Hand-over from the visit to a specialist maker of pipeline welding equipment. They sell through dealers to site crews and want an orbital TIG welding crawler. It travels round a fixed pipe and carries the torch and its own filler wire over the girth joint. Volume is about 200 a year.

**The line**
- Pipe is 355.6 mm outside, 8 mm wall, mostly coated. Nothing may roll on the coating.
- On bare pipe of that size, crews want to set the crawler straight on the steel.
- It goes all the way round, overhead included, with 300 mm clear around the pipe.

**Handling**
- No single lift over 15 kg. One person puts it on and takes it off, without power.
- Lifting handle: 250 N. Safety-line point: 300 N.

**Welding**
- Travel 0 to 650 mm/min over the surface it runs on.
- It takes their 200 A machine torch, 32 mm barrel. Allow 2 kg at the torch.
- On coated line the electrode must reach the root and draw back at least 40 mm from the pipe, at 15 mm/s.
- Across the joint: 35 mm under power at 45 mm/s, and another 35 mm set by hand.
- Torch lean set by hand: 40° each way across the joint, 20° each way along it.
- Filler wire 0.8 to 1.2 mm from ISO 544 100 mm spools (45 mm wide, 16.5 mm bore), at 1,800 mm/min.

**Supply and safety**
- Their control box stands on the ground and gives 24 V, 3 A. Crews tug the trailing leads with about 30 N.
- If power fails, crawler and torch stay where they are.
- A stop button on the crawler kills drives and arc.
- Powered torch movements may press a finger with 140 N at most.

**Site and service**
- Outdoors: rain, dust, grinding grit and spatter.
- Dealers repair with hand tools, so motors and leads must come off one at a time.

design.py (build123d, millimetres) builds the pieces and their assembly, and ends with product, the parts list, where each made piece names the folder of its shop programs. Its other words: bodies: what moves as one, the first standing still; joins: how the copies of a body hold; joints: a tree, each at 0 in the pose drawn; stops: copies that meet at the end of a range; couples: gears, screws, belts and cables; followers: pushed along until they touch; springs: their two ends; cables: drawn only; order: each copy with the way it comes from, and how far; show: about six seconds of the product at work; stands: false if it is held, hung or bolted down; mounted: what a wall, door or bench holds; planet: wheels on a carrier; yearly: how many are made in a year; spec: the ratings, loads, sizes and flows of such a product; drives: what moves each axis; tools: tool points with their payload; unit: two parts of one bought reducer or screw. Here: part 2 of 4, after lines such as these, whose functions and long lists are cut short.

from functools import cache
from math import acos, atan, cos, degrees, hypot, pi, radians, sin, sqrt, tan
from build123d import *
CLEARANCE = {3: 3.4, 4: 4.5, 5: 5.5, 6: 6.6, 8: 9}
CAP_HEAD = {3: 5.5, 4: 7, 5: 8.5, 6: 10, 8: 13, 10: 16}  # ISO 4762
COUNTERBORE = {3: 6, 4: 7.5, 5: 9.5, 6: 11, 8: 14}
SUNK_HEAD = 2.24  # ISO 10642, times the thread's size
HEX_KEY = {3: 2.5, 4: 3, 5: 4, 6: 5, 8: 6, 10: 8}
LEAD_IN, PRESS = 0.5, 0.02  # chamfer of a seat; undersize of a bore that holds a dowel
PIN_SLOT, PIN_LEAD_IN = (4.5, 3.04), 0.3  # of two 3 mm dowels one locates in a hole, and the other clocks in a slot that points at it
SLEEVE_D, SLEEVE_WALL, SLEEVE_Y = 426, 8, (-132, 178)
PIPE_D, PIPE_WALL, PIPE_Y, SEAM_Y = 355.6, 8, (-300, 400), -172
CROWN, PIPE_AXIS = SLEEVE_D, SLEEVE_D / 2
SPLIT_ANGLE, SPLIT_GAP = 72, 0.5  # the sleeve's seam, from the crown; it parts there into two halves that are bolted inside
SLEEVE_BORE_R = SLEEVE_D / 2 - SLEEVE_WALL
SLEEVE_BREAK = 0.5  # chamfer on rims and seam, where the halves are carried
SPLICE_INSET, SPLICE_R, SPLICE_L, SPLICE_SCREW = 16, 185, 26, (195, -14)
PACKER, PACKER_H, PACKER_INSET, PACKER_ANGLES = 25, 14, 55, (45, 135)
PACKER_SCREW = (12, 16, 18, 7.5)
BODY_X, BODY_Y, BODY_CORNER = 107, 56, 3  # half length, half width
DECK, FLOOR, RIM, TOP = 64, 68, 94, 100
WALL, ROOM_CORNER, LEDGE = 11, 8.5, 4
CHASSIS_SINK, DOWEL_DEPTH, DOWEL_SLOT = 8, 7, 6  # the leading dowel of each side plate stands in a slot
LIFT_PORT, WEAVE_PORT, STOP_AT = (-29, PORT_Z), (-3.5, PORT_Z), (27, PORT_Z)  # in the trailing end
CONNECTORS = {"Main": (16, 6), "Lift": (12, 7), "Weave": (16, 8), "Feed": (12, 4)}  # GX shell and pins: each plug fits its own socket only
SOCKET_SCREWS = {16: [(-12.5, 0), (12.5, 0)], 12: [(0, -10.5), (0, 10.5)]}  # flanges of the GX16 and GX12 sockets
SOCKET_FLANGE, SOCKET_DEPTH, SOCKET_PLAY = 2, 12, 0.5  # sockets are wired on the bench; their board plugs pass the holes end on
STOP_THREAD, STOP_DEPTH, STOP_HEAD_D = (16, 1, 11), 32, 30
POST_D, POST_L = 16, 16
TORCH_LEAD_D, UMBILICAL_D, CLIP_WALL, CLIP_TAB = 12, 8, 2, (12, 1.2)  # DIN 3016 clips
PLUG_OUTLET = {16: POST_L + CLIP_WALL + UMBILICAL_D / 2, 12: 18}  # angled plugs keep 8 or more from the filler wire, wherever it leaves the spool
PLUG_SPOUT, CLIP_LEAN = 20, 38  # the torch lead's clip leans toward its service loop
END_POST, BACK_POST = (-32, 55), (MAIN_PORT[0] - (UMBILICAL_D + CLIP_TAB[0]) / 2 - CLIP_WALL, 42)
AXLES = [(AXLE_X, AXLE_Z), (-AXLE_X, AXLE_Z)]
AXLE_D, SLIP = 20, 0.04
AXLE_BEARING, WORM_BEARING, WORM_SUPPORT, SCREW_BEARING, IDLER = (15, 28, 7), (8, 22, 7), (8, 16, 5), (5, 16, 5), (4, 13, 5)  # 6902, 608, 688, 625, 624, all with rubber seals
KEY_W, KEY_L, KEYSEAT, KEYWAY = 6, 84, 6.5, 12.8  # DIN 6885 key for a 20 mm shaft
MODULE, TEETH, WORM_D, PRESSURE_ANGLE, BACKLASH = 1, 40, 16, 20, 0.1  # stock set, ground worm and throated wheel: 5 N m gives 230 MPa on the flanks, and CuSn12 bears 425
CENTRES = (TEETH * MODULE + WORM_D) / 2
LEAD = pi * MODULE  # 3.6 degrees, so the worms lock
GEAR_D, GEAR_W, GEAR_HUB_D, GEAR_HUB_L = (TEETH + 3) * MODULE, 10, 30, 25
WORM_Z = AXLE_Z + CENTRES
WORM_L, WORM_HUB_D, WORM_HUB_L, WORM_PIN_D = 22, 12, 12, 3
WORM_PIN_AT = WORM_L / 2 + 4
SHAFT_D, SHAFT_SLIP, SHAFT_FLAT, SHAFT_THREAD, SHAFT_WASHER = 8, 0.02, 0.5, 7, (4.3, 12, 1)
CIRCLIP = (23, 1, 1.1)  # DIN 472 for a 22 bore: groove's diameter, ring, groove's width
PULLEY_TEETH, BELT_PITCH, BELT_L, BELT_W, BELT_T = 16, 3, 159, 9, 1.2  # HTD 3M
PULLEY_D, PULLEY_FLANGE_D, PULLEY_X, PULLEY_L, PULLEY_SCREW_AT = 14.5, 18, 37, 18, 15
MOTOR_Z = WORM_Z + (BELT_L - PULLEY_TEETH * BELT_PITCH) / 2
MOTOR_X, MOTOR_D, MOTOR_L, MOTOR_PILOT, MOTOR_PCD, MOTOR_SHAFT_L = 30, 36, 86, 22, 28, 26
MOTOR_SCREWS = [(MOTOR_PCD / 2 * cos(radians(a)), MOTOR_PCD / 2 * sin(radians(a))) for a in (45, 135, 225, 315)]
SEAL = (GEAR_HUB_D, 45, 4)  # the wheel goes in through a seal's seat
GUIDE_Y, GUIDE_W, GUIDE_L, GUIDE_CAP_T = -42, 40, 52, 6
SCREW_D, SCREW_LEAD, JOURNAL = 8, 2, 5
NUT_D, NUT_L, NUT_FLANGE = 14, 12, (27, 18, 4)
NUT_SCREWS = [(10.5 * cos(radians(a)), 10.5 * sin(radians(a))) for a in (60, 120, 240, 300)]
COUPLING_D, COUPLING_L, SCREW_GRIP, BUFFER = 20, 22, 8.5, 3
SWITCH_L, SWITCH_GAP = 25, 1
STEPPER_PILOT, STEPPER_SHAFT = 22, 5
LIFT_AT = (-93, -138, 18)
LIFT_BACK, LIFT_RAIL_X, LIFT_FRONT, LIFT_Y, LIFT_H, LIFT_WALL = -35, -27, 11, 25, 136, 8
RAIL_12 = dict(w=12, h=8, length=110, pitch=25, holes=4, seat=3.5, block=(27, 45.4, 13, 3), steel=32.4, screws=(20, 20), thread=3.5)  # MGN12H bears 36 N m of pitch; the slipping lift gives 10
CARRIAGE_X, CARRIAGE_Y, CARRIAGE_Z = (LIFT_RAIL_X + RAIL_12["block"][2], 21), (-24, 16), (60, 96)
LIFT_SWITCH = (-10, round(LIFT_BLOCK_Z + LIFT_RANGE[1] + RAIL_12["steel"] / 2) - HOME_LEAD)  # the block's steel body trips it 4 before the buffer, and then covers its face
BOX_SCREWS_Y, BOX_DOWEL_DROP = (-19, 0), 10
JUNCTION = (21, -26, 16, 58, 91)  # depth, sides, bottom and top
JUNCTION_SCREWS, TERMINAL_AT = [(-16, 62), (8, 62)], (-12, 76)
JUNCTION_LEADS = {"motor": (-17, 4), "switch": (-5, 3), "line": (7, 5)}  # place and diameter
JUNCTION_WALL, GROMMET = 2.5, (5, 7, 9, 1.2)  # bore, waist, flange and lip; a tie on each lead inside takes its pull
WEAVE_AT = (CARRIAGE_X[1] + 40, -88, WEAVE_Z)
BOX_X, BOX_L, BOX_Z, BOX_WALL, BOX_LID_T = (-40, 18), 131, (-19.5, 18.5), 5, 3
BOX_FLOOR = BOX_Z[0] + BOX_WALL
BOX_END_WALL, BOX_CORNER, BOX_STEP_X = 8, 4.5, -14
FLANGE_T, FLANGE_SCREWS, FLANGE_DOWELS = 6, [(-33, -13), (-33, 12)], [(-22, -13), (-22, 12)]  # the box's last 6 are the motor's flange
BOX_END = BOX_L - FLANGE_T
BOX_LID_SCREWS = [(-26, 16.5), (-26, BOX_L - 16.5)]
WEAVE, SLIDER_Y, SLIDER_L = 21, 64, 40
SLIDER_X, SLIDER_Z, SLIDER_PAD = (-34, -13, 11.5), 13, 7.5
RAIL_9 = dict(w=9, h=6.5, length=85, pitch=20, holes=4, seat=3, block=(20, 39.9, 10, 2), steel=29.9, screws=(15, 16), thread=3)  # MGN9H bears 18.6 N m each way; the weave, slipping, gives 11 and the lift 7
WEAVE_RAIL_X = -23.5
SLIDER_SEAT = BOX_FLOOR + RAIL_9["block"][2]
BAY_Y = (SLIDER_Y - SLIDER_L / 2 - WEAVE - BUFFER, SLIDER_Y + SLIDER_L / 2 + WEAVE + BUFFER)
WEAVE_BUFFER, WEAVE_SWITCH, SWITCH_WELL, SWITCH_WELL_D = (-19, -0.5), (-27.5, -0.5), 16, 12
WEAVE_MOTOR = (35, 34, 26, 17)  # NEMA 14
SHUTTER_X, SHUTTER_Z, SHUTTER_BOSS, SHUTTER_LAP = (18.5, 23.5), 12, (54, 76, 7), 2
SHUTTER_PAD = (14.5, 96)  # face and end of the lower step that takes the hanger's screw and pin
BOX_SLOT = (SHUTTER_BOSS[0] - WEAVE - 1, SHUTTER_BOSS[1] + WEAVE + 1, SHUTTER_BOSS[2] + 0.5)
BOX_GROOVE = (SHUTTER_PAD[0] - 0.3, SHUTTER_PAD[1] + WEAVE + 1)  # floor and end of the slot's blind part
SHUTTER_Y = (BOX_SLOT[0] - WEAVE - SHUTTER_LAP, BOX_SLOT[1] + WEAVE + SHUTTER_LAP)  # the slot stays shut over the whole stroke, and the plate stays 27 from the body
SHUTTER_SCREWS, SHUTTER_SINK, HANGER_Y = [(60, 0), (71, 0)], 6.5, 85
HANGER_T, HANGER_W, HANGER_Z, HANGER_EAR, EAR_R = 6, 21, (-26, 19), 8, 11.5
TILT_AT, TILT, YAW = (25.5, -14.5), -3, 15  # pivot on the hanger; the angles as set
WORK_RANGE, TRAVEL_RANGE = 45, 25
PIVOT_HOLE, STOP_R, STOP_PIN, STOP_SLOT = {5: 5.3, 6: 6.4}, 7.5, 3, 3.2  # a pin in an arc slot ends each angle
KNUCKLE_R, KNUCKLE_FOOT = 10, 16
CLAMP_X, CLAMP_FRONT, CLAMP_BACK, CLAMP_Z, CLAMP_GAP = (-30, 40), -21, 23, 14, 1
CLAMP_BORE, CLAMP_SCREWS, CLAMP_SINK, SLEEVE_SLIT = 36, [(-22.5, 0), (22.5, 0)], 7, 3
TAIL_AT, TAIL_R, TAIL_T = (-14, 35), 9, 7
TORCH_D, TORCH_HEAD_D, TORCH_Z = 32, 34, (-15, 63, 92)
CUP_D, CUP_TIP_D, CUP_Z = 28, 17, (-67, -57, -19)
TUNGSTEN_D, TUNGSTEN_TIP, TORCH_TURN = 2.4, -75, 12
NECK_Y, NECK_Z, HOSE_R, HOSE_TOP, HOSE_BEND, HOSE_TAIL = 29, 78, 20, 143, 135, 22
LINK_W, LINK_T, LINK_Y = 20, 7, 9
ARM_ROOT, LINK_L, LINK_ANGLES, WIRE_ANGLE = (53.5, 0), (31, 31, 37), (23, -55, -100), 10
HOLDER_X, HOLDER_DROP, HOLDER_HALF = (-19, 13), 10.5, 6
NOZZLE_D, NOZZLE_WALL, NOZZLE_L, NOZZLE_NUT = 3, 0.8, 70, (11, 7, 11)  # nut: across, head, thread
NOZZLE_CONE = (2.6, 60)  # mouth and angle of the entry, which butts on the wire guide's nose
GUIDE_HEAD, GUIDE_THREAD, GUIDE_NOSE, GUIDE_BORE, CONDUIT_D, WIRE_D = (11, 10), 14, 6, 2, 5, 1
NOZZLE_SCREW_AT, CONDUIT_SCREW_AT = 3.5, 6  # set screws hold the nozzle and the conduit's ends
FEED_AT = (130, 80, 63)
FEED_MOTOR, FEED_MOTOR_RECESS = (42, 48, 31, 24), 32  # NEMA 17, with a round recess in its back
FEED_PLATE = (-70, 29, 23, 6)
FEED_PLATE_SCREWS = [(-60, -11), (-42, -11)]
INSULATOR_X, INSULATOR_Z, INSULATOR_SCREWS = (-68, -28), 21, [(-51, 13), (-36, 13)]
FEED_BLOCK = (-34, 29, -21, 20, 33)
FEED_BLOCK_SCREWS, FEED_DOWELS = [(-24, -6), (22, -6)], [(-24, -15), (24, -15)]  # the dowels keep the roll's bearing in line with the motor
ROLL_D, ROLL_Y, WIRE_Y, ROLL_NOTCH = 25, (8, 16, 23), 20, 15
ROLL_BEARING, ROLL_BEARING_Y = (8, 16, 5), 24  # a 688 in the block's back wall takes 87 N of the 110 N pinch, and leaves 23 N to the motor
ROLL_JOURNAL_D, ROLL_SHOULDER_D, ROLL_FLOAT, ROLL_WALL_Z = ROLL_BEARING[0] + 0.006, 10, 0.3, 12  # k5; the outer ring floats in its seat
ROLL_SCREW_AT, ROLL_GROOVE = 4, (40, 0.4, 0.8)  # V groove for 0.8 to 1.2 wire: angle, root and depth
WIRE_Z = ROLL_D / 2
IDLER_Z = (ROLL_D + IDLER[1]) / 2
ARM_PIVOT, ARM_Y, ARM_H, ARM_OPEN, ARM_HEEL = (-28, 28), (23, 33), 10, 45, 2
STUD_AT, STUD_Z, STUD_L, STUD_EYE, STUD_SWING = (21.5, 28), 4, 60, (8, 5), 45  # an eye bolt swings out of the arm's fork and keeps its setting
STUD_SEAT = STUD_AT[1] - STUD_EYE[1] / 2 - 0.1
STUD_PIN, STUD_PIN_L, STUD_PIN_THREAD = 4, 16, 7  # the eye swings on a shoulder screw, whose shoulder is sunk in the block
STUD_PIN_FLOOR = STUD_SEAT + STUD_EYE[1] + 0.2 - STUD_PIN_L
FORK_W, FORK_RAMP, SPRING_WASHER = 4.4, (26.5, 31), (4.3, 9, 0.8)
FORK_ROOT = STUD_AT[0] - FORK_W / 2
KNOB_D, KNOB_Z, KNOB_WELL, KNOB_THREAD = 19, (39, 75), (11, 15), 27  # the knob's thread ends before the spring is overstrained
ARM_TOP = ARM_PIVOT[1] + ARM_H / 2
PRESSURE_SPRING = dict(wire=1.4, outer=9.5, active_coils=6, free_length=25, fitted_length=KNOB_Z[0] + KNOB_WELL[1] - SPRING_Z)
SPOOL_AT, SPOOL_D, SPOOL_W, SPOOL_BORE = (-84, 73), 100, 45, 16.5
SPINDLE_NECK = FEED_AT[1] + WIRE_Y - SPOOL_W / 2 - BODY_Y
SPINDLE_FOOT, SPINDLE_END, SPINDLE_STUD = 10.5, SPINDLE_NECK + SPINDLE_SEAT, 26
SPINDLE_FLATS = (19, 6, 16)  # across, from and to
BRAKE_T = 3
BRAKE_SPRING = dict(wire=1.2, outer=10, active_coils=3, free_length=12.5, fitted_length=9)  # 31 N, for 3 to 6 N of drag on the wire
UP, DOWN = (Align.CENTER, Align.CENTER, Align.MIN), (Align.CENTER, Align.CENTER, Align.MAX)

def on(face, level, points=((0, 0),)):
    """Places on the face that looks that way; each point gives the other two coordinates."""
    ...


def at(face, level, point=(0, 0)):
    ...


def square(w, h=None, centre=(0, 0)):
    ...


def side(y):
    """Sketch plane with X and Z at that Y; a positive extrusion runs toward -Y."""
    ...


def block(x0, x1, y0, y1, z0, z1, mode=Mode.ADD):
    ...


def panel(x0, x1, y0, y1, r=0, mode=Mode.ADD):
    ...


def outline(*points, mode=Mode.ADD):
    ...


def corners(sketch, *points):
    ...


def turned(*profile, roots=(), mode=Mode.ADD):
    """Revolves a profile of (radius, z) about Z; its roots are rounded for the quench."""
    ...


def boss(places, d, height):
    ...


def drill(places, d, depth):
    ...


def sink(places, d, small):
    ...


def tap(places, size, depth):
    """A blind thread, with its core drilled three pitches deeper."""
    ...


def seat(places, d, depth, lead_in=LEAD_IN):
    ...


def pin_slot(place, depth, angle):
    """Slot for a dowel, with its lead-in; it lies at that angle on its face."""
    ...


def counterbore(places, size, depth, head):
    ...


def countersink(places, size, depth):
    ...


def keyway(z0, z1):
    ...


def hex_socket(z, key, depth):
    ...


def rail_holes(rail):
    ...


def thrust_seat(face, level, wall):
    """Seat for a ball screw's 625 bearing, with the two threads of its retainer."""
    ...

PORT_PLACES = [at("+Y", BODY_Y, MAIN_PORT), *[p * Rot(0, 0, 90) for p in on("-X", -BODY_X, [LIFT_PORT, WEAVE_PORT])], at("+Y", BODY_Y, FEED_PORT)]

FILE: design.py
GROMMETS = [(y, TERMINAL_AT[1]) for y, _ in JUNCTION_LEADS.values()]


def make_junction_box():
    depth, y0, y1, z0, z1 = JUNCTION
    with BuildPart() as box:
        with BuildSketch(Plane.YZ):
            panel(y0, y1, z0, z1, 3)
        extrude(amount=-depth)
        with BuildSketch(Plane.YZ):
            panel(y0 + JUNCTION_WALL, y1 - JUNCTION_WALL, z0 + 8, z1 - JUNCTION_WALL, 1.5)
        extrude(amount=JUNCTION_WALL - depth, mode=Mode.SUBTRACT)
        counterbore(on("-X", -depth, JUNCTION_SCREWS), 3, depth, 7)
        drill(on("-X", -depth, GROMMETS), GROMMET[1], JUNCTION_WALL)
    return box.part


# ---------------------------------------------------------------- weave slide

BOX_SCREWS = [(y - WEAVE_AT[1], 0) for y in BOX_SCREWS_Y]
BOX_DOWELS = [(y, -BOX_DOWEL_DROP) for y, _ in BOX_SCREWS]
WEAVE_RAIL_SCREWS = [(WEAVE_RAIL_X, SLIDER_Y + y) for y in rail_holes(RAIL_9)]
WEAVE_BLOCK_SCREWS = square(*RAIL_9["screws"], centre=(WEAVE_RAIL_X, SLIDER_Y))


def make_weave_box():
    x0, x1 = BOX_X[0] + BOX_WALL, BOX_X[1] - BOX_WALL
    with BuildPart() as box:
        with BuildSketch(Plane.XY.offset(BOX_Z[0])):
            panel(*BOX_X, 0, BOX_END, 2)
        extrude(amount=BOX_Z[1] - BOX_Z[0])
        with BuildSketch(Plane.XY.offset(BOX_FLOOR)):
            panel(BOX_STEP_X, x1, BOX_END_WALL, BOX_L, BOX_CORNER)  # open toward the motor, where the flange shuts it
            panel(x0, 0, *BAY_Y, BOX_CORNER)
        extrude(amount=BOX_Z[1] - BOX_FLOOR, mode=Mode.SUBTRACT)
        with BuildSketch(Plane.YZ.offset(BOX_X[1])):
            panel(BOX_SLOT[0], BOX_SLOT[1], -BOX_SLOT[2], BOX_SLOT[2], 4.5)
        extrude(amount=-BOX_WALL - 1, mode=Mode.SUBTRACT)
        with BuildSketch(Plane.YZ.offset(BOX_X[1])):
            panel(BOX_SLOT[0], BOX_GROOVE[1], -BOX_SLOT[2], BOX_SLOT[2], 4.5)
        extrude(amount=BOX_GROOVE[0] - BOX_X[1], mode=Mode.SUBTRACT)
        drill(on("+Z", BOX_FLOOR, WEAVE_RAIL_SCREWS), 3, BOX_WALL)
        tap(on("+Z", BOX_Z[1], BOX_LID_SCREWS), 3, 6)
        thrust_seat("-Y", 0, BOX_END_WALL)
        tap(on("+Y", BOX_END, FLANGE_SCREWS), 4, 11)
        seat(on("+Y", BOX_END, FLANGE_DOWELS), 3 - PRESS, 6, 0.3)
        drill(on("+Y", BOX_END, [WEAVE_SWITCH]), SWITCH_WELL_D, SWITCH_WELL - FLANGE_T)
        drill(on("+Y", BOX_END, [WEAVE_SWITCH]), 5, BOX_END - BAY_Y[1])  # M5 x 0.5
        countersink(on("+X", x0, BOX_SCREWS), 4, BOX_WALL)
        seat(on("-X", BOX_X[0], BOX_DOWELS[:1]), 3, BOX_WALL, PIN_LEAD_IN)
        pin_slot(at("-X", BOX_X[0], BOX_DOWELS[1]), BOX_WALL, 90)
    return box.part


def make_weave_flange():
    """The motor is screwed to it by the threads in its own face; the two then go onto the box together."""
    with BuildPart() as flange:
        with BuildSketch(side(0)):
            panel(*BOX_X, *BOX_Z, 1)
        extrude(amount=-FLANGE_T)
        seat(on("+Y", FLANGE_T), STEPPER_PILOT, FLANGE_T)  # NEMA 14
        countersink(on("-Y", 0, square(WEAVE_MOTOR[2])), 3, FLANGE_T)
        countersink(on("+Y", FLANGE_T, FLANGE_SCREWS), 4, FLANGE_T)
        seat(on("+Y", FLANGE_T, FLANGE_DOWELS[:1]), 3, FLANGE_T, PIN_LEAD_IN)
        sink(on("-Y", 0, FLANGE_DOWELS[:1]), 3 + 2 * PIN_LEAD_IN, 3)
        pin_slot(at("-Y", 0, FLANGE_DOWELS[1]), FLANGE_T, 90)
        drill(on("+Y", FLANGE_T, [WEAVE_SWITCH]), SWITCH_WELL_D, FLANGE_T)
    return flange.part


def make_weave_lid():
    with BuildPart() as lid:
        with BuildSketch():
            panel(*BOX_X, 0, BOX_L, 2)
        extrude(amount=BOX_LID_T)
        drill(on("+Z", BOX_LID_T, BOX_LID_SCREWS), CLEARANCE[3], BOX_LID_T)
    return lid.part


def make_weave_slider():
    x0, x1, x2 = SLIDER_X
    y0, y1 = SLIDER_Y - SLIDER_L / 2, SLIDER_Y + SLIDER_L / 2
    with BuildPart() as slider:
        block(x1, x2, y0, y1, -SLIDER_Z, SLIDER_Z)
        block(x0, x1, y0, y1, SLIDER_SEAT, SLIDER_SEAT + SLIDER_PAD)
        seat(on("-Y", y0), NUT_D, NUT_L + 1)
        drill(on("-Y", y0), SCREW_D + 1, SLIDER_L)
        tap(on("-Y", y0, NUT_SCREWS), 3, 6)
        drill(on("+Z", SLIDER_SEAT + SLIDER_PAD, WEAVE_BLOCK_SCREWS), CLEARANCE[3], SLIDER_PAD)
        drill(on("+X", x2, SHUTTER_SCREWS), 4, x2)
    return slider.part


def make_weave_plate():
    """Covers the slot in the weave box and carries the torch hanger."""
    y0, y1, half = SHUTTER_BOSS
    depth = SHUTTER_X[1] - SLIDER_X[2]
    with BuildPart() as plate:
        with BuildSketch(Plane.YZ.offset(SHUTTER_X[0])):
            panel(*SHUTTER_Y, -SHUTTER_Z, SHUTTER_Z, 2)
        extrude(amount=SHUTTER_X[1] - SHUTTER_X[0])
        with BuildSketch(Plane.YZ.offset(SLIDER_X[2])):
            panel(y0, y1, -half, half, 4)
        extrude(amount=depth)
        with BuildSketch(Plane.YZ.offset(SHUTTER_PAD[0])):
            panel(y0, SHUTTER_PAD[1], -half, half, 4)
        extrude(amount=SHUTTER_X[1] - SHUTTER_PAD[0])
        counterbore(on("+X", SHUTTER_X[1], SHUTTER_SCREWS), 4, depth, SHUTTER_SINK)
        drill(on("+X", SHUTTER_X[1], [(HANGER_Y, 0)]), 6, depth)
        seat(on("+X", SHUTTER_X[1], [(HANGER_Y + STOP_R, 0)]), STOP_PIN - PRESS, depth, 0.3)
    return plate.part


# ---------------------------------------------------------------- torch holder and wire arm


def make_hanger():
    with BuildPart() as hanger:
        with BuildSketch(Plane.YZ):
            panel(-HANGER_W, HANGER_W, *HANGER_Z)
            SlotArc(Edge.make_circle(STOP_R, Plane.XY, -WORK_RANGE, WORK_RANGE), STOP_SLOT, mode=Mode.SUBTRACT)
        extrude(amount=HANGER_T)
        with BuildSketch(side(HANGER_W)):
            panel(HANGER_T, TILT_AT[0], TILT_AT[1] - EAR_R, TILT_AT[1] + EAR_R)
            with Locations(TILT_AT):
                Circle(EAR_R)
                SlotArc(Edge.make_circle(STOP_R, Plane.XY, 270 - TRAVEL_RANGE, 270 + TRAVEL_RANGE), STOP_SLOT, mode=Mode.SUBTRACT)
        extrude(amount=HANGER_EAR)
        drill(on("+X", HANGER_T), PIVOT_HOLE[6], HANGER_T)
        drill(on("+Y", HANGER_W, [TILT_AT]), PIVOT_HOLE[6], HANGER_EAR)
    return hanger.part


def make_knuckle():
    with BuildPart() as knuckle:
        with BuildSketch(side(KNUCKLE_R)):
            panel(-KNUCKLE_R, KNUCKLE_R, -KNUCKLE_FOOT, 0)
            Circle(KNUCKLE_R)
        extrude(amount=2 * KNUCKLE_R - 1)
        drill(on("+Y", KNUCKLE_R), 6, 2 * KNUCKLE_R)
        seat(on("+Y", KNUCKLE_R, [(0, -STOP_R)]), STOP_PIN - PRESS, 6.2, 0.3)
        tap(on("-Z", -KNUCKLE_FOOT), 5, 8)
    return knuckle.part


def make_clamp_back():
    with BuildPart() as clamp:
        with BuildSketch(Plane.XY.offset(-CLAMP_Z)) as plan:
            panel(*CLAMP_X, CLAMP_GAP / 2, CLAMP_BACK)
            fillet(corners(plan, (CLAMP_X[0], CLAMP_BACK)), 5)
            Circle(CLAMP_BORE / 2, mode=Mode.SUBTRACT)
        extrude(amount=2 * CLAMP_Z)
        with BuildSketch(Plane.XY.offset(-CLAMP_Z)):
            panel(TAIL_AT[0] - TAIL_R, TAIL_AT[0] + TAIL_R, CLAMP_BACK, TAIL_AT[1])
            with Locations(TAIL_AT):
                Circle(TAIL_R)
        extrude(amount=TAIL_T)
        with BuildSketch(side(CLAMP_BACK)):
            panel(CLAMP_X[1], ARM_ROOT[0], -LINK_W / 2, LINK_W / 2)
            with Locations(ARM_ROOT):
                Circle(LINK_W / 2)
        extrude(amount=LINK_T)
        tap(on("-Y", CLAMP_GAP / 2, CLAMP_SCREWS), 5, 13)
        drill(on("+Y", CLAMP_BACK, [ARM_ROOT]), 5, LINK_T)
        drill(on("-Z", -CLAMP_Z, [TAIL_AT]), CLEARANCE[5], TAIL_T)
    return clamp.part


def make_clamp_cap():
    with BuildPart() as cap:
        with BuildSketch(Plane.XY.offset(-CLAMP_Z)) as plan:
            panel(*CLAMP_X, CLAMP_FRONT, -CLAMP_GAP / 2)
            fillet(corners(plan, (CLAMP_X[1], CLAMP_FRONT)), 10)
            fillet(corners(plan, (CLAMP_X[0], CLAMP_FRONT)), 2)
            Circle(CLAMP_BORE / 2, mode=Mode.SUBTRACT)
        extrude(amount=2 * CLAMP_Z)
        counterbore(on("-Y", CLAMP_FRONT, CLAMP_SCREWS), 5, -CLAMP_FRONT, CLAMP_SINK)
    return cap.part


def torch_sleeve_blank():
    r = CLAMP_BORE / 2
    with BuildPart() as blank:
        turned((0, -CLAMP_Z), (r - 0.4, -CLAMP_Z), (r, 0.4 - CLAMP_Z), (r, CLAMP_Z - 0.4), (r - 0.4, CLAMP_Z), (0, CLAMP_Z))
        seat(on("+Z", CLAMP_Z), TORCH_D, 2 * CLAMP_Z)
    return blank.part


def make_torch_sleeve():
    with BuildPart() as sleeve:
        add(torch_sleeve_blank())
        block(0, CLAMP_BORE, -SLEEVE_SLIT / 2, SLEEVE_SLIT / 2, -CLAMP_Z, CLAMP_Z, Mode.SUBTRACT)
    return sleeve.part


def link(length, first, second):
    """A flat link; a hole of 5 is tapped M5, a wider one turns on its screw."""
    with BuildPart() as bar:
        with BuildSketch():
            with Locations((length / 2, 0)):
                SlotCenterToCenter(length, LINK_W)
        extrude(amount=LINK_T)
        drill(on("+Z", LINK_T), first, LINK_T)
        drill(on("+Z", LINK_T, [(length, 0)]), second, LINK_T)
    return bar.part


def make_upper_link():
    return link(LINK_L[0], PIVOT_HOLE[5], 5)


def make_middle_link():
    return link(LINK_L[1], PIVOT_HOLE[5], PIVOT_HOLE[5])


def make_lower_link():
    return link(LINK_L[2], 5, 5)


def make_nozzle_holder():
    """An insulator: 3 mm of laminate or air lie between the wire's path and the arm."""
    with BuildPart() as holder:
        with BuildSketch(side(LINK_Y)):
            panel(*HOLDER_X, -HOLDER_DROP - HOLDER_HALF, HOLDER_HALF - HOLDER_DROP)
            panel(-HOLDER_HALF, HOLDER_HALF, -HOLDER_DROP, 0)
            Circle(HOLDER_HALF)
        extrude(amount=LINK_Y + HOLDER_HALF)
        block(-2 * HOLDER_HALF, 2 * HOLDER_HALF, -HOLDER_HALF, LINK_Y - 5, HOLDER_HALF - HOLDER_DROP, HOLDER_HALF, Mode.SUBTRACT)
        drill(on("+Y", LINK_Y), PIVOT_HOLE[5], LINK_Y)
        drill(on("+X", HOLDER_X[1], [(0, -HOLDER_DROP)]), 5, HOLDER_X[1] - HOLDER_X[0])
        drill(on("+X", HOLDER_X[1], [(0, -HOLDER_DROP)]), 6, GUIDE_THREAD + 1)
        drill(on("-X", HOLDER_X[0], [(0, -HOLDER_DROP)]), 6, NOZZLE_NUT[2] + 1)
    return holder.part


def make_nozzle_nut():
    d, head, thread = NOZZLE_NUT
    with BuildPart() as nut:
        turned((0, -thread), (2.3, -thread), (3, 0.7 - thread), (3, -2), (2.3, -2), (2.3, 0), (d / 2 - 0.5, 0), (d / 2, 0.5), (d / 2, head - 1), (d / 2 - 1, head), (0, head))
        drill(on("+Z", head), NOZZLE_D + 0.1, head + thread)
        drill(on("+Y", d / 2, [(0, NOZZLE_SCREW_AT)]), 3, d)
    return nut.part


def make_nozzle():
    with BuildPart() as nozzle:
        Cylinder(NOZZLE_D / 2, NOZZLE_L, align=UP)
        bore, (mouth, angle) = NOZZLE_D - 2 * NOZZLE_WALL, NOZZLE_CONE
        drill(on("+Z", NOZZLE_L), bore, NOZZLE_L)
        Cone(mouth / 2, bore / 2, (mouth - bore) / 2 / tan(radians(angle / 2)), align=UP, mode=Mode.SUBTRACT)
    return nozzle.part


def make_wire_guide():
    """Takes the conduit's end in its knurled head and leads the wire through its nose."""
    (d, head), end = GUIDE_HEAD, GUIDE_THREAD + GUIDE_NOSE
    with BuildPart() as guide:
        turned((0, -end), (1.4, -end), (2.3, -GUIDE_THREAD), (3, 0.7 - GUIDE_THREAD), (3, -2), (2.3, -2), (2.3, 0), (d / 2 - 0.5, 0), (d / 2, 0.5), (d / 2, head - 0.5), (d / 2 - 0.5, head), (0, head))
        drill(on("+Z", head), CONDUIT_D, head - 2)
        drill(on("+Z", head), GUIDE_BORE, head + end)
        drill(on("+Y", d / 2, [(0, CONDUIT_SCREW_AT)]), 3, d / 2)
    return guide.part


# ---------------------------------------------------------------- wire feeder and spool


def make_feeder_insulator():
    depth = FEED_AT[1] - BODY_Y
    with BuildPart() as insulator:
        with BuildSketch(side(0)):
            panel(*INSULATOR_X, -INSULATOR_Z, INSULATOR_Z, 3)
        extrude(amount=depth)
        counterbore(on("+Y", 0, INSULATOR_SCREWS), 4, depth, 10)
        tap(on("+Y", 0, FEED_PLATE_SCREWS), 5, 13)
    return insulator.part


def make_feeder_plate():
    x0, x1, half, thick = FEED_PLATE
    with BuildPart() as plate:
        with BuildSketch(side(thick)):
            panel(x0, x1, -half, half, 2)
        extrude(amount=thick)
        seat(on("-Y", 0), STEPPER_PILOT, thick)
        countersink(on("+Y", thick, square(FEED_MOTOR[2])), 3, thick)
        drill(on("+Y", thick, FEED_PLATE_SCREWS), CLEARANCE[5], thick)
        drill(on("+Y", thick, FEED_BLOCK_SCREWS), 4, thick)
        seat(on("-Y", 0, FEED_DOWELS), 4 - PRESS, thick, 0.3)
        sink(on("+Y", thick, FEED_DOWELS), 4.6, 4 - PRESS)
    return plate.part


def make_feeder_block():
    x0, x1, z0, z1, back = FEED_BLOCK
    lug, front = ARM_PIVOT[0] - x0, FEED_PLATE[3]
    with BuildPart() as feeder:
        with BuildSketch(side(back)):
            panel(x0, x1, z0, z1)
        extrude(amount=back - front)
        with BuildSketch(side(ROLL_BEARING_Y)):  # room for the roll, open at the top
            with Locations((0, z1)):
                SlotCenterToCenter(2 * z1, 2 * ROLL_NOTCH, rotation=90)
        extrude(amount=ROLL_BEARING_Y - front, mode=Mode.SUBTRACT)
        block(-ROLL_NOTCH, ROLL_NOTCH, front, back, ROLL_WALL_Z, z1, Mode.SUBTRACT)
        seat(on("-Y", ROLL_BEARING_Y), ROLL_BEARING[1], ROLL_BEARING[2] + ROLL_FLOAT)
        drill(on("-Y", ROLL_BEARING_Y), ROLL_BEARING[1] - 3, back - ROLL_BEARING_Y)
        seat(on("-Y", front, FEED_DOWELS), 4, DOWEL_DEPTH, 0.3)
        with BuildSketch(side(ARM_Y[0] - 0.1)):
            panel(x0, x0 + 2 * lug, z1, ARM_PIVOT[1])
            with Locations(ARM_PIVOT):
                Circle(lug)
        extrude(amount=ARM_Y[0] - 0.1 - front)
        drill(on("+Y", back, [ARM_PIVOT]), 4, back)
        counterbore(on("+Y", back, FEED_BLOCK_SCREWS), 4, back, 7)
        drill(on("-X", x0, [(WIRE_Y, WIRE_Z)]) + on("+X", x1, [(WIRE_Y, WIRE_Z)]), 6, -x0 - 10)
        with BuildSketch(side(back)):  # room for the eye bolt; its slope is the bolt's stop
            with Locations((STUD_AT[0], STUD_Z)):
                Circle(STUD_EYE[0] / 2 + 0.6)
                with Locations(Rot(0, 0, -STUD_SWING)):
                    panel(-2, 2, 0, 2 * z1)
            panel(STUD_AT[0] - STUD_EYE[0] / 2 - 0.6, STUD_AT[0], STUD_Z, z1)
            panel(0, STUD_AT[0], ROLL_WALL_Z, z1)
            outline((STUD_AT[0], STUD_Z), (STUD_AT[0] + z1 * tan(radians(STUD_SWING)), STUD_Z + z1), (STUD_AT[0], STUD_Z + z1))
        extrude(amount=back - STUD_SEAT, mode=Mode.SUBTRACT)
        drill(on("+Y", STUD_SEAT, [(STUD_AT[0], STUD_Z)]), STUD_PIN, STUD_SEAT - STUD_PIN_FLOOR)
        drill(on("+Y", STUD_PIN_FLOOR, [(STUD_AT[0], STUD_Z)]), 3, STUD_PIN_FLOOR - front)
    return feeder.part


def make_pressure_arm():
    """Its heel stops it when open; the ramp at its fork leads the spring's washer back on."""
    low, turn = ARM_TOP - ARM_H, radians(ARM_OPEN)
    heel = ARM_PIVOT[0] - (ARM_PIVOT[1] - FEED_BLOCK[3] - ARM_HEEL * cos(turn)) / sin(turn)
    with BuildPart() as arm:
        with BuildSketch(side(ARM_Y[1])) as shape:
            outline((heel, ARM_PIVOT[1] - ARM_HEEL), (ARM_PIVOT[0] - 3, low), (FORK_RAMP[1], low), (FORK_RAMP[1], low + 1), (FORK_RAMP[0], ARM_TOP), (heel, ARM_TOP))
            fillet(corners(shape, (heel, ARM_TOP), (FORK_RAMP[0], ARM_TOP)), 4)
            with Locations((0, IDLER_Z)):
                Circle(ARM_H / 2)
            panel(-ARM_H / 2, ARM_H / 2, IDLER_Z, ARM_TOP)
            fillet(corners(shape, (-ARM_H / 2, ARM_TOP - ARM_H), (ARM_H / 2, ARM_TOP - ARM_H)), 3.5)
        extrude(amount=ARM_Y[1] - ARM_Y[0])
        boss(on("-Y", ARM_Y[0], [(0, IDLER_Z)]), 6.5, ARM_Y[0] - WIRE_Y - IDLER[2] / 2)
        drill(on("+Y", ARM_Y[1], [(0, IDLER_Z)]), 4, ARM_Y[1])
        drill(on("+Y", ARM_Y[1], [ARM_PIVOT]), 5, ARM_Y[1])
        block(FORK_ROOT, FORK_RAMP[1], STUD_AT[1] - FORK_W / 2, STUD_AT[1] + FORK_W / 2, low, ARM_TOP, Mode.SUBTRACT)
    return arm.part


def make_feed_roll():
    r, (angle, root, depth) = ROLL_D / 2, ROLL_GROOVE
    width = root + 2 * depth * tan(radians(angle / 2))
    hub, end, wire = ROLL_Y[1] - ROLL_Y[0], ROLL_Y[2] - ROLL_Y[0], WIRE_Y - ROLL_Y[0]
    collar, journal, shoulder = ROLL_SHOULDER_D / 2, ROLL_JOURNAL_D / 2, ROLL_BEARING_Y - ROLL_Y[0]
    tip = shoulder + ROLL_BEARING[2]
    with BuildPart() as roll:
        turned((0, 0), (7.5, 0), (8, 0.5), (8, hub), (r - 0.5, hub), (r, hub + 0.5), (r, wire - width / 2), (r - depth, wire - root / 2), (r - depth, wire + root / 2), (r, wire + width / 2), (r, end - 0.5), (r - 0.5, end),
               (collar, end), (collar, shoulder), (journal, shoulder), (journal, tip - 0.4), (journal - 0.4, tip), (0, tip), roots=[(8, hub), (collar, end)])
        seat(on("-Z", 0), STEPPER_SHAFT, tip)
        drill(on("-Y", -8, [(0, ROLL_SCREW_AT)]), 3, 8)
    return roll.part


def make_tension_knob():
    r, length = KNOB_D / 2, KNOB_Z[1] - KNOB_Z[0]
    with BuildPart() as knob:
        turned((0, 0), (r - 2.5, 0), (r, 9), (r, length - 1.5), (r - 1.5, length), (0, length))
        drill(on("-Z", 0), *KNOB_WELL)
        tap(on("-Z", 0), 4, KNOB_THREAD)
    return knob.part


def make_spindle():
    r, tip = SPOOL_BORE / 2 - 0.15, SPINDLE_END + SPINDLE_STUD
    with BuildPart() as spindle:
        turned((0, -SPINDLE_FOOT), (3.1, -SPINDLE_FOOT), (4, 0.9 - SPINDLE_FOOT), (4, -2), (3.1, -2), (3.1, 0), (10.5, 0), (11, 0.5), (11, SPINDLE_NECK),
               (r, SPINDLE_NECK), (r, SPINDLE_END - 1), (r - 1, SPINDLE_END), (3, SPINDLE_END), (3, tip - 0.7), (2.3, tip), (0, tip))
        across, z0, z1 = SPINDLE_FLATS
        for x0, x1 in ((-across, -across / 2), (across / 2, across)):  # for a spanner
            block(x0, x1, -across, across, z0, z1, Mode.SUBTRACT)
    return spindle.part


def make_brake_washer():
    with BuildPart() as washer:
        turned((0, 0), (15, 0), (15, BRAKE_T - 0.5), (14.5, BRAKE_T), (0, BRAKE_T))
        drill(on("+Z", BRAKE_T), CLEARANCE[6], BRAKE_T)
    return washer.part


def make_pressure_spring():
    s = PRESSURE_SPRING
    return ring(s["outer"] - 2 * s["wire"], s["outer"], s["fitted_length"])


def make_brake_spring():
    s = BRAKE_SPRING
    return ring(s["outer"] - 2 * s["wire"], s["outer"], s["fitted_length"])


# ---------------------------------------------------------------- running sleeve


def make_running_sleeve():
    """One half; the other is the same piece turned round."""
    with BuildPart() as sleeve:
        with BuildSketch():
            Circle(SLEEVE_D / 2)
            Circle(SLEEVE_BORE_R, mode=Mode.SUBTRACT)
            panel(-SLEEVE_D, SLEEVE_D, SPLIT_GAP / 2, SLEEVE_D, mode=Mode.INTERSECT)
        extrude(amount=SLEEVE_Y[1] - SLEEVE_Y[0])
        chamfer(sleeve.edges().filter_by(lambda edge: edge.length > 2 * SLEEVE_WALL), SLEEVE_BREAK)
    return sleeve.part


def splice(reach, hole):
    """Stands on edge inside the sleeve, at its seam; tongues and lugs are welded in while they are bolted together."""
    with BuildPart() as plate:
        with BuildSketch():
            Circle(SLEEVE_BORE_R)
            panel(SPLICE_R, SLEEVE_D, -SPLICE_L, reach, 2, Mode.INTERSECT)
        extrude(amount=SLEEVE_WALL)
        drill(on("+Z", SLEEVE_WALL, [SPLICE_SCREW]), hole, SLEEVE_WALL)
    return plate.part


def make_sleeve_tongue():
    return splice(SPLICE_L, PIVOT_HOLE[6])


def make_sleeve_lug():
    return splice(-2, 6)


def make_packer():
    with BuildPart() as packer:
        Box(PACKER, PACKER, PACKER_H, align=UP)
        drill(on("+Z", PACKER_H), PACKER_SCREW[0], PACKER_H)
    return packer.part


# ---------------------------------------------------------------- bought parts


@cache
def ring(bore, d, length):
    with BuildPart() as part:
        Cylinder(d / 2, length, align=UP)
        drill(on("+Z", length), bore, length)
    return part.part


def shank(size, length):
    return [(0, -length), (0.38 * size, -length), (size / 2, 0.12 * size - length)]


@cache
def cap_screw(size, length):
    r = CAP_HEAD[size] / 2
    with BuildPart() as screw:
        turned(*shank(size, length), (size / 2, 0), (r, 0), (r, 0.9 * size), (r - 0.1 * size, size), (0, size))
        hex_socket(size, HEX_KEY[size], 0.55 * size)
    return screw.part


@cache
def sunk_screw(size, length):
    r = SUNK_HEAD * size / 2
    with BuildPart() as screw:
        turned(*shank(size, length), (size / 2, size / 2 - r), (r, 0), (0, 0))
        hex_socket(0, HEX_KEY[size] * 0.8, 0.44 * size)
    return screw.part


@cache
def button_screw(size, length):
    r, h = 0.95 * size, 0.55 * size
    with BuildPart() as screw:
        turned(*shank(size, length), (size / 2, 0), (r, 0), (r, 0.15 * h), (0.9 * r, 0.4 * h), (0.4 * r + 0.3, h), (0, h))
        hex_socket(h, 0.6 * size, 0.6 * h)
    return screw.part


@cache
def set_screw(size, length):
    with BuildPart() as screw:
        turned(*shank(size, length), (size / 2, 0), (0, 0))
        hex_socket(0, size / 2, 0.39 * length)
    return screw.part


@cache
def hex_screw(size, length, flats, head):
    with BuildPart() as screw:
        with BuildSketch():
            RegularPolygon(flats / 2, 6, major_radius=False)
        extrude(amount=head)
        turned((0, 0), (flats, 0), (flats, head - flats / 3), (flats / 2 - 0.1, head), (0, head), mode=Mode.INTERSECT)
        turned(*shank(size, length), (size / 2, 0), (0, 0))
    return screw.part


def eye_bolt():
    d, width = STUD_EYE
    with BuildPart() as bolt:
        turned((0, 0), (2, 0), (2, STUD_L - 0.5), (1.5, STUD_L), (0, STUD_L))
        boss(on("+Y", -width / 2), d, width)
        drill(on("+Y", width / 2), 4.06, width)
    return bolt.part

@cache
def dowel(d, length):
    with BuildPart() as pin:
        Cylinder(d / 2, length, align=UP)
        chamfer(pin.edges().filter_by(GeomType.CIRCLE), d / 10)
    return pin.part


@cache
def thin_nut(size):
    r, flat, height = size / 2, (size + 3) / 2, size / 2
    with BuildPart() as nut:
        with BuildSketch():
            RegularPolygon(flat, 6, major_radius=False)
        extrude(amount=height)
        turned((r, 0), (flat, 0), (flat + 0.7, 0.55), (flat + 0.7, height - 0.55), (flat, height), (r, height), mode=Mode.INTERSECT)
    return nut.part


def lock_nut():
    with BuildPart() as nut:
        with BuildSketch():
            RegularPolygon(5, 6, major_radius=False)
        extrude(amount=7)
        turned((3, 0), (4.95, 0), (5.8, 0.6), (5.8, 4.6), (4.7, 5.2), (4.7, 6.3), (4, 7), (3, 7), mode=Mode.INTERSECT)
    return nut.part


def thumb_screw():
    with BuildPart() as screw:
        turned((0, -12), (2.3, -12), (2.5, -11.8), (2.5, 0), (9.5, 0), (10, 0.5), (10, 3.5), (9.5, 4), (0, 4))
    return screw.part


def shoulder_screw(d, length, threaded):
    size, r, head = d - 1, d / 2 - 0.02, d - 0.5
    with BuildPart() as screw:
        turned(*shank(size, threaded), (size / 2, 0), (r, 0), (r, length), (head, length), (head, length + size), (0, length + size))
        hex_socket(length + size, d / 2, d / 2)
    return screw.part


def inner_ring(bore, d, width):
    return ring(bore, bore + 0.32 * (d - bore), width)


def outer_ring(bore, d, width):
    return ring(bore + 0.32 * (d - bore) + 0.5, d, width)


@cache
def buffer():
    with BuildPart() as foot:
        Cone(2.5, 3, BUFFER, align=DOWN)
    return foot.part


@cache
def key():
    with BuildPart() as bar:
        with BuildSketch(Plane.YZ.offset(KEYSEAT)):
            SlotOverall(KEY_L, KEY_W, rotation=90)
        extrude(amount=KEY_W)
    return bar.part


@cache
def pulley():
    r, flange = PULLEY_D / 2, PULLEY_FLANGE_D / 2
    with BuildPart() as wheel:
        turned((SHAFT_D / 2, 0), (flange, 0), (flange, 1), (r, 1), (r, 11), (flange, 11), (flange, 12), (8, 12), (8, PULLEY_L), (SHAFT_D / 2, PULLEY_L))
        drill(on("+Y", 8, [(0, PULLEY_SCREW_AT)]), 3, 8)
    return wheel.part


def motor_pulley():
    r = PULLEY_D / 2
    with BuildPart() as wheel:
        turned((SHAFT_D / 2, 0), (r, 0), (r, PULLEY_L - 0.5), (r - 0.5, PULLEY_L), (SHAFT_D / 2, PULLEY_L))
        drill(on("+Y", r, [(0, PULLEY_SCREW_AT)]), 3, r)
    return wheel.part


WORM_TIP, WORM_ROOT, FLANK = WORM_D / 2 + MODULE, WORM_D / 2 - 1.25 * MODULE, tan(radians(PRESSURE_ANGLE))


@cache
def worm():
    turns, over, half, hub, root = 4, WORM_TIP + 0.2, WORM_L / 2, WORM_HUB_D / 2, LEAD / 4 - 1.25 * MODULE * FLANK
    mouth, end = root + (over - WORM_ROOT) * FLANK, half + WORM_HUB_L
    with BuildPart(mode=Mode.PRIVATE) as groove:
        with BuildLine():
            Helix(LEAD, LEAD, WORM_D / 2)
        with BuildSketch(Plane.XZ):
            outline((WORM_ROOT, -root), (over, -mouth), (over, mouth), (WORM_ROOT, root))
        sweep(is_frenet=True)
    with BuildPart() as part:
        turned((0, -half), (WORM_TIP - 1, -half), (WORM_TIP, 1 - half), (WORM_TIP, half - 1), (WORM_TIP - 1, half), (hub, half), (hub, end - 0.3), (hub - 0.3, end), (0, end))
        seat(on("-Z", -half), SHAFT_D, end + half)
        for k in range(-turns, turns):
            with Locations((0, 0, k * LEAD)):
                add(groove.part, mode=Mode.SUBTRACT)
        drill(on("+Y", WORM_TIP, [(0, WORM_PIN_AT)]), WORM_PIN_D, 2 * WORM_TIP)
    return part.part


def tooth_gap(z):
    """The gap that the worm's thread rolls into the wheel, at a distance z from their common plane."""
    def touch(depth, s):
        r = hypot(depth, z)
        along = LEAD * atan(z / depth) / 2 / pi + s * (LEAD / 4 + BACKLASH / 2 - (r - WORM_D / 2) * FLANK)
        slope = -LEAD * z / 2 / pi / r**2 - s * FLANK * depth / r
        x, y = (WORM_D / 2 - depth) / slope, CENTRES - depth
        return hypot(x, y), atan(x / y) - (x - along) / (CENTRES - WORM_D / 2)

    crest, top = sqrt((WORM_TIP + MODULE / 4) ** 2 - z**2), WORM_D / 2 - 1.5 * MODULE
    polar = lambda r, a: Vector(r * sin(a), -r * cos(a), z)
    flanks = [[touch(depth, s) for depth in (crest, (crest + top) / 2, top)] for s in (-1, 1)]
    left, right = ([polar(CENTRES - crest - 0.05, f[0][1]), *[polar(*p) for p in f]] for f in flanks)
    lines = [Edge.make_line(a, b) for a, b in ((left[0], left[1]), (left[3], right[3]), (right[1], right[0]), (right[0], left[0]))]
    return Wire([lines[0], Edge.make_three_point_arc(*left[1:]), lines[1], Edge.make_three_point_arc(*right[:0:-1]), *lines[2:]])


@cache
def worm_wheel():
    rim, hub, end, face = GEAR_D / 2, GEAR_HUB_D / 2, GEAR_HUB_L / 2, GEAR_W / 2
    half = [(rim, face), (hub, face), (hub, end - 0.5), (hub - 0.5, end), (0, end)]
    gap = Solid.make_loft([tooth_gap(k * (face + 0.2) / 2) for k in range(-2, 3)])
    with BuildPart() as wheel:
        turned(*[(x, -z) for x, z in half[::-1]], *half)
        Torus(CENTRES, WORM_D / 2 - MODULE, mode=Mode.SUBTRACT)  # the throat
        seat(on("+Z", end) + on("-Z", -end), AXLE_D, GEAR_HUB_L)
        keyway(-end, end)
        with PolarLocations(0, TEETH, 180 / TEETH):
            add(gap, mode=Mode.SUBTRACT)
    return wheel.part


@cache
def shaft_seal():
    bore, d, width = SEAL
    with BuildPart() as seal:
        turned((bore / 2, 0), (d / 2 - 0.3, 0), (d / 2, -0.3), (d / 2, 0.5 - width), (d / 2 - 0.5, -width), (d / 2 - 2, -width), (d / 2 - 2, -1.5), (bore / 2 + 2.5, -1.5), (bore / 2 + 1, -width + 0.5), (bore / 2, -width + 1))
    return seal.part


@cache
def circlip():
    d, thick, _ = CIRCLIP
    with BuildPart() as clip:
        with BuildSketch():
            Circle(d / 2)
            with Locations((0.5, 0)):
                Circle(d / 2 - 2, mode=Mode.SUBTRACT)
            panel(0, d, -2, 2, mode=Mode.SUBTRACT)
        extrude(amount=thick)
    return clip.part


def belt():
    with BuildPart() as loop:
        with BuildSketch(Plane.YZ):
            SlotCenterToCenter(MOTOR_Z - WORM_Z, PULLEY_D + 2 * BELT_T, rotation=90)
            SlotCenterToCenter(MOTOR_Z - WORM_Z, PULLEY_D, rotation=90, mode=Mode.SUBTRACT)
        extrude(amount=BELT_W)
    return loop.part


def travel_motor():
    r = MOTOR_D / 2
    with BuildPart() as motor:
        turned((0, -MOTOR_L), (r - 3, -MOTOR_L), (r - 2, 1 - MOTOR_L), (r - 2, 11 - MOTOR_L), (r, 11 - MOTOR_L), (r, -31), (r - 0.5, -30.5), (r, -30), (r, 0), (MOTOR_PILOT / 2 - 0.03, 0), (MOTOR_PILOT / 2 - 0.03, 2), (0, 2))
        drill(on("+Z", 2), SHAFT_D + 0.1, 22)
        drill(on("+Z", 0, MOTOR_SCREWS), 3, 7)
    return motor.part


def motor_shaft(d, length, flat):
    with BuildPart() as shaft:
        turned((0, -19.9), (d / 2, -19.9), (d / 2, length - 0.3), (d / 2 - 0.3, length), (0, length))
        if flat:
            with Locations(Rot(0, 0, 90 - 90 * flat)):
                block(-d, d, d / 2 - SHAFT_FLAT, d, 6, length, Mode.SUBTRACT)
    return shaft.part


def stepper(size, length, screws, rear_recess=0):
    """As sold: a lamination stack between two end caps, M3 threads in the face, and its own tie screws in line with them from behind."""
    with BuildPart() as motor:
        for z0, z1, corner, inset in ((0, 8, 3, 0), (8, length - 8, 5, 0.6), (length - 8, length, 3, 0)):
            with BuildSketch(Plane.XY.offset(-z0)) as plan:
                Rectangle(size - inset, size - inset)
                chamfer(plan.vertices(), corner * size / 42)
            extrude(amount=z0 - z1)
        boss(on("+Z", 0), STEPPER_PILOT - 0.05, 2)
        drill(on("+Z", 2), STEPPER_SHAFT + 0.1, 22)
        drill(on("+Z", 0, square(screws)), 3, 5)
        drill(on("-Z", -length), 8, 2)
        drill(on("-Z", -length, square(screws)), COUNTERBORE[3], 2.5)
        boss(on("-Z", 2.5 - length, square(screws)), CAP_HEAD[3] - 0.5, 2)
        if rear_recess:
            drill(on("-Z", -length), rear_recess, 0.6)
    return motor.part


def rail(size):
    with BuildPart() as bar:
        Box(size["w"], size["length"], size["h"], align=UP)
        for s in (-1, 1):  # ball grooves
            block(s * size["w"] / 2 - 0.8, s * size["w"] / 2 + 0.8, -size["length"], size["length"], size["h"] - 3, size["h"] - 1.5, Mode.SUBTRACT)
        counterbore(on("+Z", size["h"], [(0, y) for y in rail_holes(size)]), 3, size["h"], size["h"] - size["seat"])
    return bar.part


def rail_block(size):
    width, length, top, under = size["block"]
    with BuildPart() as runner:
        block(-width / 2, width / 2, -size["steel"] / 2, size["steel"] / 2, under, top)
        block(0.3 - width / 2, width / 2 - 0.3, -length / 2, length / 2, under, top - 0.3)  # plastic end caps and wipers
        block(-size["w"] / 2 - 0.03, size["w"] / 2 + 0.03, -length, length, 0, size["h"] + 0.03, Mode.SUBTRACT)
        for s in (-1, 1):  # the rows of balls
            block(s * size["w"] / 2 - 0.77, s * size["w"] / 2 + 0.77, -length / 2, length / 2, size["h"] - 2.97, size["h"] - 1.53)
        drill(on("+Z", top, square(*size["screws"])), 3, size["thread"])
    return runner.part


def ball_screw(length):
    r, j = SCREW_D / 2, JOURNAL / 2
    with BuildPart() as screw:
        turned((0, -4), (j - 0.4, -4), (j, -3.6), (j, SCREW_BEARING[2]), (r, SCREW_BEARING[2]), (r, length - 10), (j, length - 10), (j, length - 0.3), (j - 0.3, length), (0, length))
    return screw.part


@cache
def ball_nut():
    d, flats, thick = NUT_FLANGE
    with BuildPart() as nut:
        with BuildSketch():
            Circle(d / 2)
            Rectangle(flats, d, mode=Mode.INTERSECT)
        extrude(amount=thick)
        boss(on("-Z", 0), NUT_D - 0.03, NUT_L)
        drill(on("+Z", thick), SCREW_D + 0.06, thick + NUT_L)
        drill(on("+Z", thick, NUT_SCREWS), CLEARANCE[3], thick)
    return nut.part


@cache
def slip_coupling():
    r, bore, plates = COUPLING_D / 2, JOURNAL / 2, COUPLING_L - 7
    seams = [p for z in (SCREW_GRIP - 1, plates - 1) for p in ((r, z), (r - 1, z), (r - 1, z + 1), (r, z + 1))]
    with BuildPart() as sleeve:
        turned((bore, 0), (r - 0.5, 0), (r, 0.5), *seams, (r, COUPLING_L - 0.5), (r - 0.5, COUPLING_L), (bore, COUPLING_L))
    return sleeve.part


def coupling(d, length, bore):
    r = d / 2
    slits = [p for z in (length / 2 + k for k in (-3, -0.5, 2)) for p in ((r, z), (r - 3, z), (r - 3, z + 1), (r, z + 1))]
    with BuildPart() as sleeve:
        turned((bore / 2, 0), (r, 0), *slits, (r, length), (bore / 2, length))
    return sleeve.part


@cache
def home_switch():
    with BuildPart() as switch:
        Cylinder(2.5, SWITCH_L, align=UP)
    return switch.part


def terminal_strip():
    with BuildPart() as strip:
        block(-6, 6, -10, 22, 0, 6)
        drill(on("+Z", 6), CLEARANCE[3], 6)
    return strip.part


@cache
def socket(d):
    r = d / 2
    with BuildPart() as part:
        with BuildSketch():
            Circle(r + 2)
            SlotCenterPoint((0, 0), SOCKET_SCREWS[d][1], 7)
        extrude(amount=SOCKET_FLANGE)
        turned((0, -SOCKET_DEPTH), (r - 2, -SOCKET_DEPTH), (r - 2, -6), (r, -6), (r, 8), (0, 8))
        drill(on("+Z", 8), d - 3, 5)
        drill(on("+Z", SOCKET_FLANGE, SOCKET_SCREWS[d]), CLEARANCE[3], SOCKET_FLANGE)
    return part.part


@cache
def angled_plug(d):
    r, outlet = d / 2, PLUG_OUTLET[d]
    with BuildPart() as part:
        turned((0, 8), (r, 8), (r, 2.5), (r + 1.5, 2.5), (r + 1.5, 11), (r, 11), (r, outlet + r - 2), (r - 2, outlet + r), (0, outlet + r))
        boss(on("+Y", 0, [(0, outlet)]), d - 2, PLUG_SPOUT)
    return part.part


def clip_eye(lead):
    """Where a clip holds its lead, from the seat of its screw."""
    r = lead / 2 + CLIP_WALL
    return CLIP_TAB[0] / 2 + r, r


def cable_clip(lead):
    (x, r), (width, thick) = clip_eye(lead), CLIP_TAB
    with BuildPart() as clip:
        with BuildSketch(side(width / 2)):
            panel(-width / 2, x, 0, thick)
            with Locations((x, r)):
                Circle(r)
                Circle(lead / 2, mode=Mode.SUBTRACT)
        extrude(amount=width)
        drill(on("+Z", thick), PIVOT_HOLE[5], thick)
    return clip.part


@cache
def grommet():
    (bore, waist, flange, lip), wall = GROMMET, JUNCTION_WALL
    with BuildPart() as part:
        turned((bore / 2, lip), (flange / 2, lip), (flange / 2, 0), (waist / 2, 0), (waist / 2, -wall), (flange / 2, -wall), (flange / 2, -wall - lip), (bore / 2, -wall - lip))
    return part.part


def stop_button():
    r, length, head = STOP_THREAD[0] / 2, STOP_THREAD[2], STOP_HEAD_D / 2
    with BuildPart() as button:
        turned((0, -STOP_DEPTH), (r - 1, -STOP_DEPTH), (r - 1, -length), (r, -length), (r, 0), (10, 0), (10, 5), (6, 5), (6, 10), (head, 10), (head, 15), (head - 4, 19), (0, 20))
    return button.part


def lamp():
    with BuildPart() as part:
        turned((0, -16), (3, -16), (3, -WALL), (4, -WALL), (4, 0), (5, 0), (4.5, 2.5), (2.5, 2.5), (2, 4), (0, 4.5))
    return part.part


def torch_body():
    foot, step, top = TORCH_Z
    r, head = TORCH_D / 2, TORCH_HEAD_D / 2
    with BuildPart() as torch:
        turned((0, CUP_Z[2]), (CUP_D / 2, CUP_Z[2]), (CUP_D / 2, foot), (r, foot), (r, step), (head, step + 1), (head, top - 2), (head - 2, top), (0, top))
        boss(on("+Y", 0, [(0, NECK_Z)]), 18, NECK_Y)
        boss(on("+Z", NECK_Z - 12, [(0, NECK_Y)]), 22, top - NECK_Z + 12)
        drill(on("+Z", top), 10, top - CUP_Z[2])
        drill(on("+Z", top, [(0, NECK_Y)]), 4, top - NECK_Z)  # the argon's way in
        drill(on("+Y", NECK_Y + 3, [(0, NECK_Z + 1)]), 5, NECK_Y)
    return torch.part


HOSE_SECTION = (30, 16)
HOSE_CENTRE = (NECK_Y + HOSE_R, HOSE_TOP - HOSE_R - HOSE_SECTION[1] / 2)
HOSE_WAY = (0, sin(radians(HOSE_BEND)), cos(radians(HOSE_BEND)))
HOSE_END = (0, HOSE_CENTRE[0] - HOSE_R * HOSE_WAY[2] + HOSE_TAIL * HOSE_WAY[1], HOSE_CENTRE[1] + HOSE_R * HOSE_WAY[1] + HOSE_TAIL * HOSE_WAY[2])


def hose_sleeve():
    with BuildPart() as sleeve:
        with BuildLine(Plane.YZ):
            rise = Line((NECK_Y, TORCH_Z[2]), (NECK_Y, HOSE_CENTRE[1]))
            arch = JernArc(rise @ 1, rise % 1, HOSE_R, -HOSE_BEND)
            Line(arch @ 1, HOSE_END[1:])
        with BuildSketch(Plane.XY.offset(TORCH_Z[2])):
            with Locations((0, NECK_Y)):
                RectangleRounded(*HOSE_SECTION, 6)
        sweep()
    return sleeve.part


def collet_body():
    with BuildPart() as part:
        turned((TUNGSTEN_D / 2 + 0.05, -48), (4, -48), (4, -34), (8, -34), (8, CUP_Z[2]), (5, CUP_Z[2]), (5, -7), (3, -7), (3, -42), (TUNGSTEN_D / 2 + 0.05, -44))
        drill(on("+X", 4, [(0, -38)]) + on("+Y", 4, [(0, -38)]), 2, 8)  # gas ports
    return part.part


def collet():
    """The back cap drives its slit nose into the cone of the collet body, which shuts it on the tungsten."""
    bore = TUNGSTEN_D / 2
    with BuildPart() as part:
        turned((bore - 0.02, -44), (bore + 0.05, -44), (bore + 0.75, -43.2), (bore + 0.75, 5), (bore + 0.05, 5), (bore + 0.05, -36), (bore - 0.02, -36))
        block(-3, 3, -0.2, 0.2, -44, -22, Mode.SUBTRACT)
    return part.part


def back_cap():
    top = TORCH_Z[2]
    with BuildPart() as cap:
        turned((1.4, 5), (3.5, 5), (3.5, top - 10), (5, top - 10), (5, top + 1), (7, top + 1), (7, top + 6), (15, top + 8), (15, top + 14), (14, top + 15), (0, top + 15), (0, top), (1.4, top))
        with PolarLocations(18, 5):  # finger flutes
            drill(on("+Z", top + 15), 14, 10)
    return cap.part


def tungsten():
    with BuildPart() as rod:
        turned((0, TUNGSTEN_TIP), (0.2, TUNGSTEN_TIP), (TUNGSTEN_D / 2, TUNGSTEN_TIP + 5), (TUNGSTEN_D / 2, TUNGSTEN_TIP + 150), (0, TUNGSTEN_TIP + 150))
    return rod.part


def cup():
    tip, step, top = CUP_Z
    r, nose = CUP_D / 2, CUP_TIP_D / 2
    with BuildPart() as part:
        turned((nose - 2, tip), (nose, tip), (nose, step - 2), (r - 1.5, step + 1), (r, step + 4), (r, top), (8, top), (8, top - 12), (r - 3, top - 15), (r - 3, step + 5), (nose - 2, step + 1))
    return part.part


SPOOL_CHEEK, SPOOL_CORE, COIL_D = 3, 40, 82


def spool():
    r, bore, core = SPOOL_D / 2, SPOOL_BORE / 2, SPOOL_CORE / 2
    with BuildPart() as part:
        turned((bore, 0), (r, 0), (r, SPOOL_CHEEK), (core, SPOOL_CHEEK), (core, SPOOL_W - SPOOL_CHEEK), (r, SPOOL_W - SPOOL_CHEEK), (r, SPOOL_W), (bore, SPOOL_W))
    return part.part


def pipe():
    """Two lengths of line pipe with the groove between them that is being filled."""
    r, bore = PIPE_D / 2, PIPE_D / 2 - PIPE_WALL
    with BuildPart() as line:
        turned((bore, PIPE_Y[0]), (r, PIPE_Y[0]), (r, SEAM_Y - 7), (r - 3, SEAM_Y - 5), (r - 3, SEAM_Y + 5), (r, SEAM_Y + 7), (r, PIPE_Y[1]), (bore, PIPE_Y[1]))
    return line.part


# ---------------------------------------------------------------- where the groups stand

BODY = Pos(0, 0, CROWN)
HALF_TURN = Rot(0, 0, 180)
LIFT = BODY * Pos(*LIFT_AT)
GUIDE = BODY * Pos(LIFT_AT[0], GUIDE_Y, TOP)
BOX = LIFT * Pos(*WEAVE_AT)
HANGER = BOX * Pos(SHUTTER_X[1], HANGER_Y, 0)
KNUCKLE = HANGER * Pos(TILT_AT[0], HANGER_W - HANGER_EAR - KNUCKLE_R, TILT_AT[1]) * Rot(0, TILT, 0)
CLAMP = KNUCKLE * Rot(0, 0, YAW) * Pos(-TAIL_AT[0], -TAIL_AT[1], CLAMP_Z - TAIL_T - KNUCKLE_FOOT)
TORCH = CLAMP * Rot(0, 0, TORCH_TURN)
PIVOTS = [ARM_ROOT]
for length, angle in zip(LINK_L, LINK_ANGLES):
    PIVOTS.append((PIVOTS[-1][0] + length * cos(radians(angle)), PIVOTS[-1][1] + length * sin(radians(angle))))
HOLDER = CLAMP * Pos(PIVOTS[3][0], 0, PIVOTS[3][1]) * Rot(0, -WIRE_ANGLE, 0)
FEED = BODY * Pos(*FEED_AT)
SPINDLE = BODY * at("+Y", BODY_Y, SPOOL_AT)
TRAVEL_MOTOR = BODY * at("+X", MOTOR_X, (0, MOTOR_Z))
LIFT_RAIL = LIFT * Plane((LIFT_RAIL_X, 0, 0), x_dir=(0, 1, 0), z_dir=(1, 0, 0)).location
WEAVE_RAIL = BOX * Pos(WEAVE_RAIL_X, SLIDER_Y, BOX_FLOOR)
SLIDES = [LIFT, BOX * at("+Y", 0)]  # each along its screw, from the thrust bearing
NUTS = [LIFT * Pos(0, 0, CARRIAGE_Z[1]) * Rot(0, 0, 90), BOX * at("-Y", SLIDER_Y - SLIDER_L / 2)]
SWITCHES = [LIFT * at("-X", LIFT_RAIL_X + RAIL_12["block"][3] - SWITCH_GAP, LIFT_SWITCH), BOX * at("+Y", BAY_Y[1] - BUFFER + SWITCH_GAP, WEAVE_SWITCH)]
AXLE_PLACES = [BODY * p for p in on("+Y", 0, AXLES)]
AXLE_ENDS = [a * p for a in AXLE_PLACES for p in on("-Z", 0) + on("+Z", 0)]  # each looks outward
ENDS = [BODY, BODY * HALF_TURN]
END_FACE = Plane.YZ.offset(BODY_X).location
POSTS = [ENDS[1] * at("+X", BODY_X, END_POST) * Rot(0, 0, CLIP_LEAN - 90), BODY * at("+Y", BODY_Y, BACK_POST)]
CLIPS = [p * Pos(0, 0, POST_L) for p in POSTS]
SOCKETS = {name: BODY * place for name, place in zip(CONNECTORS, PORT_PLACES)}
STOP_POST = BODY * at("-X", -BODY_X, STOP_AT)
WORM_AXES = [e * at("+X", 0, (0, WORM_Z)) for e in ENDS]
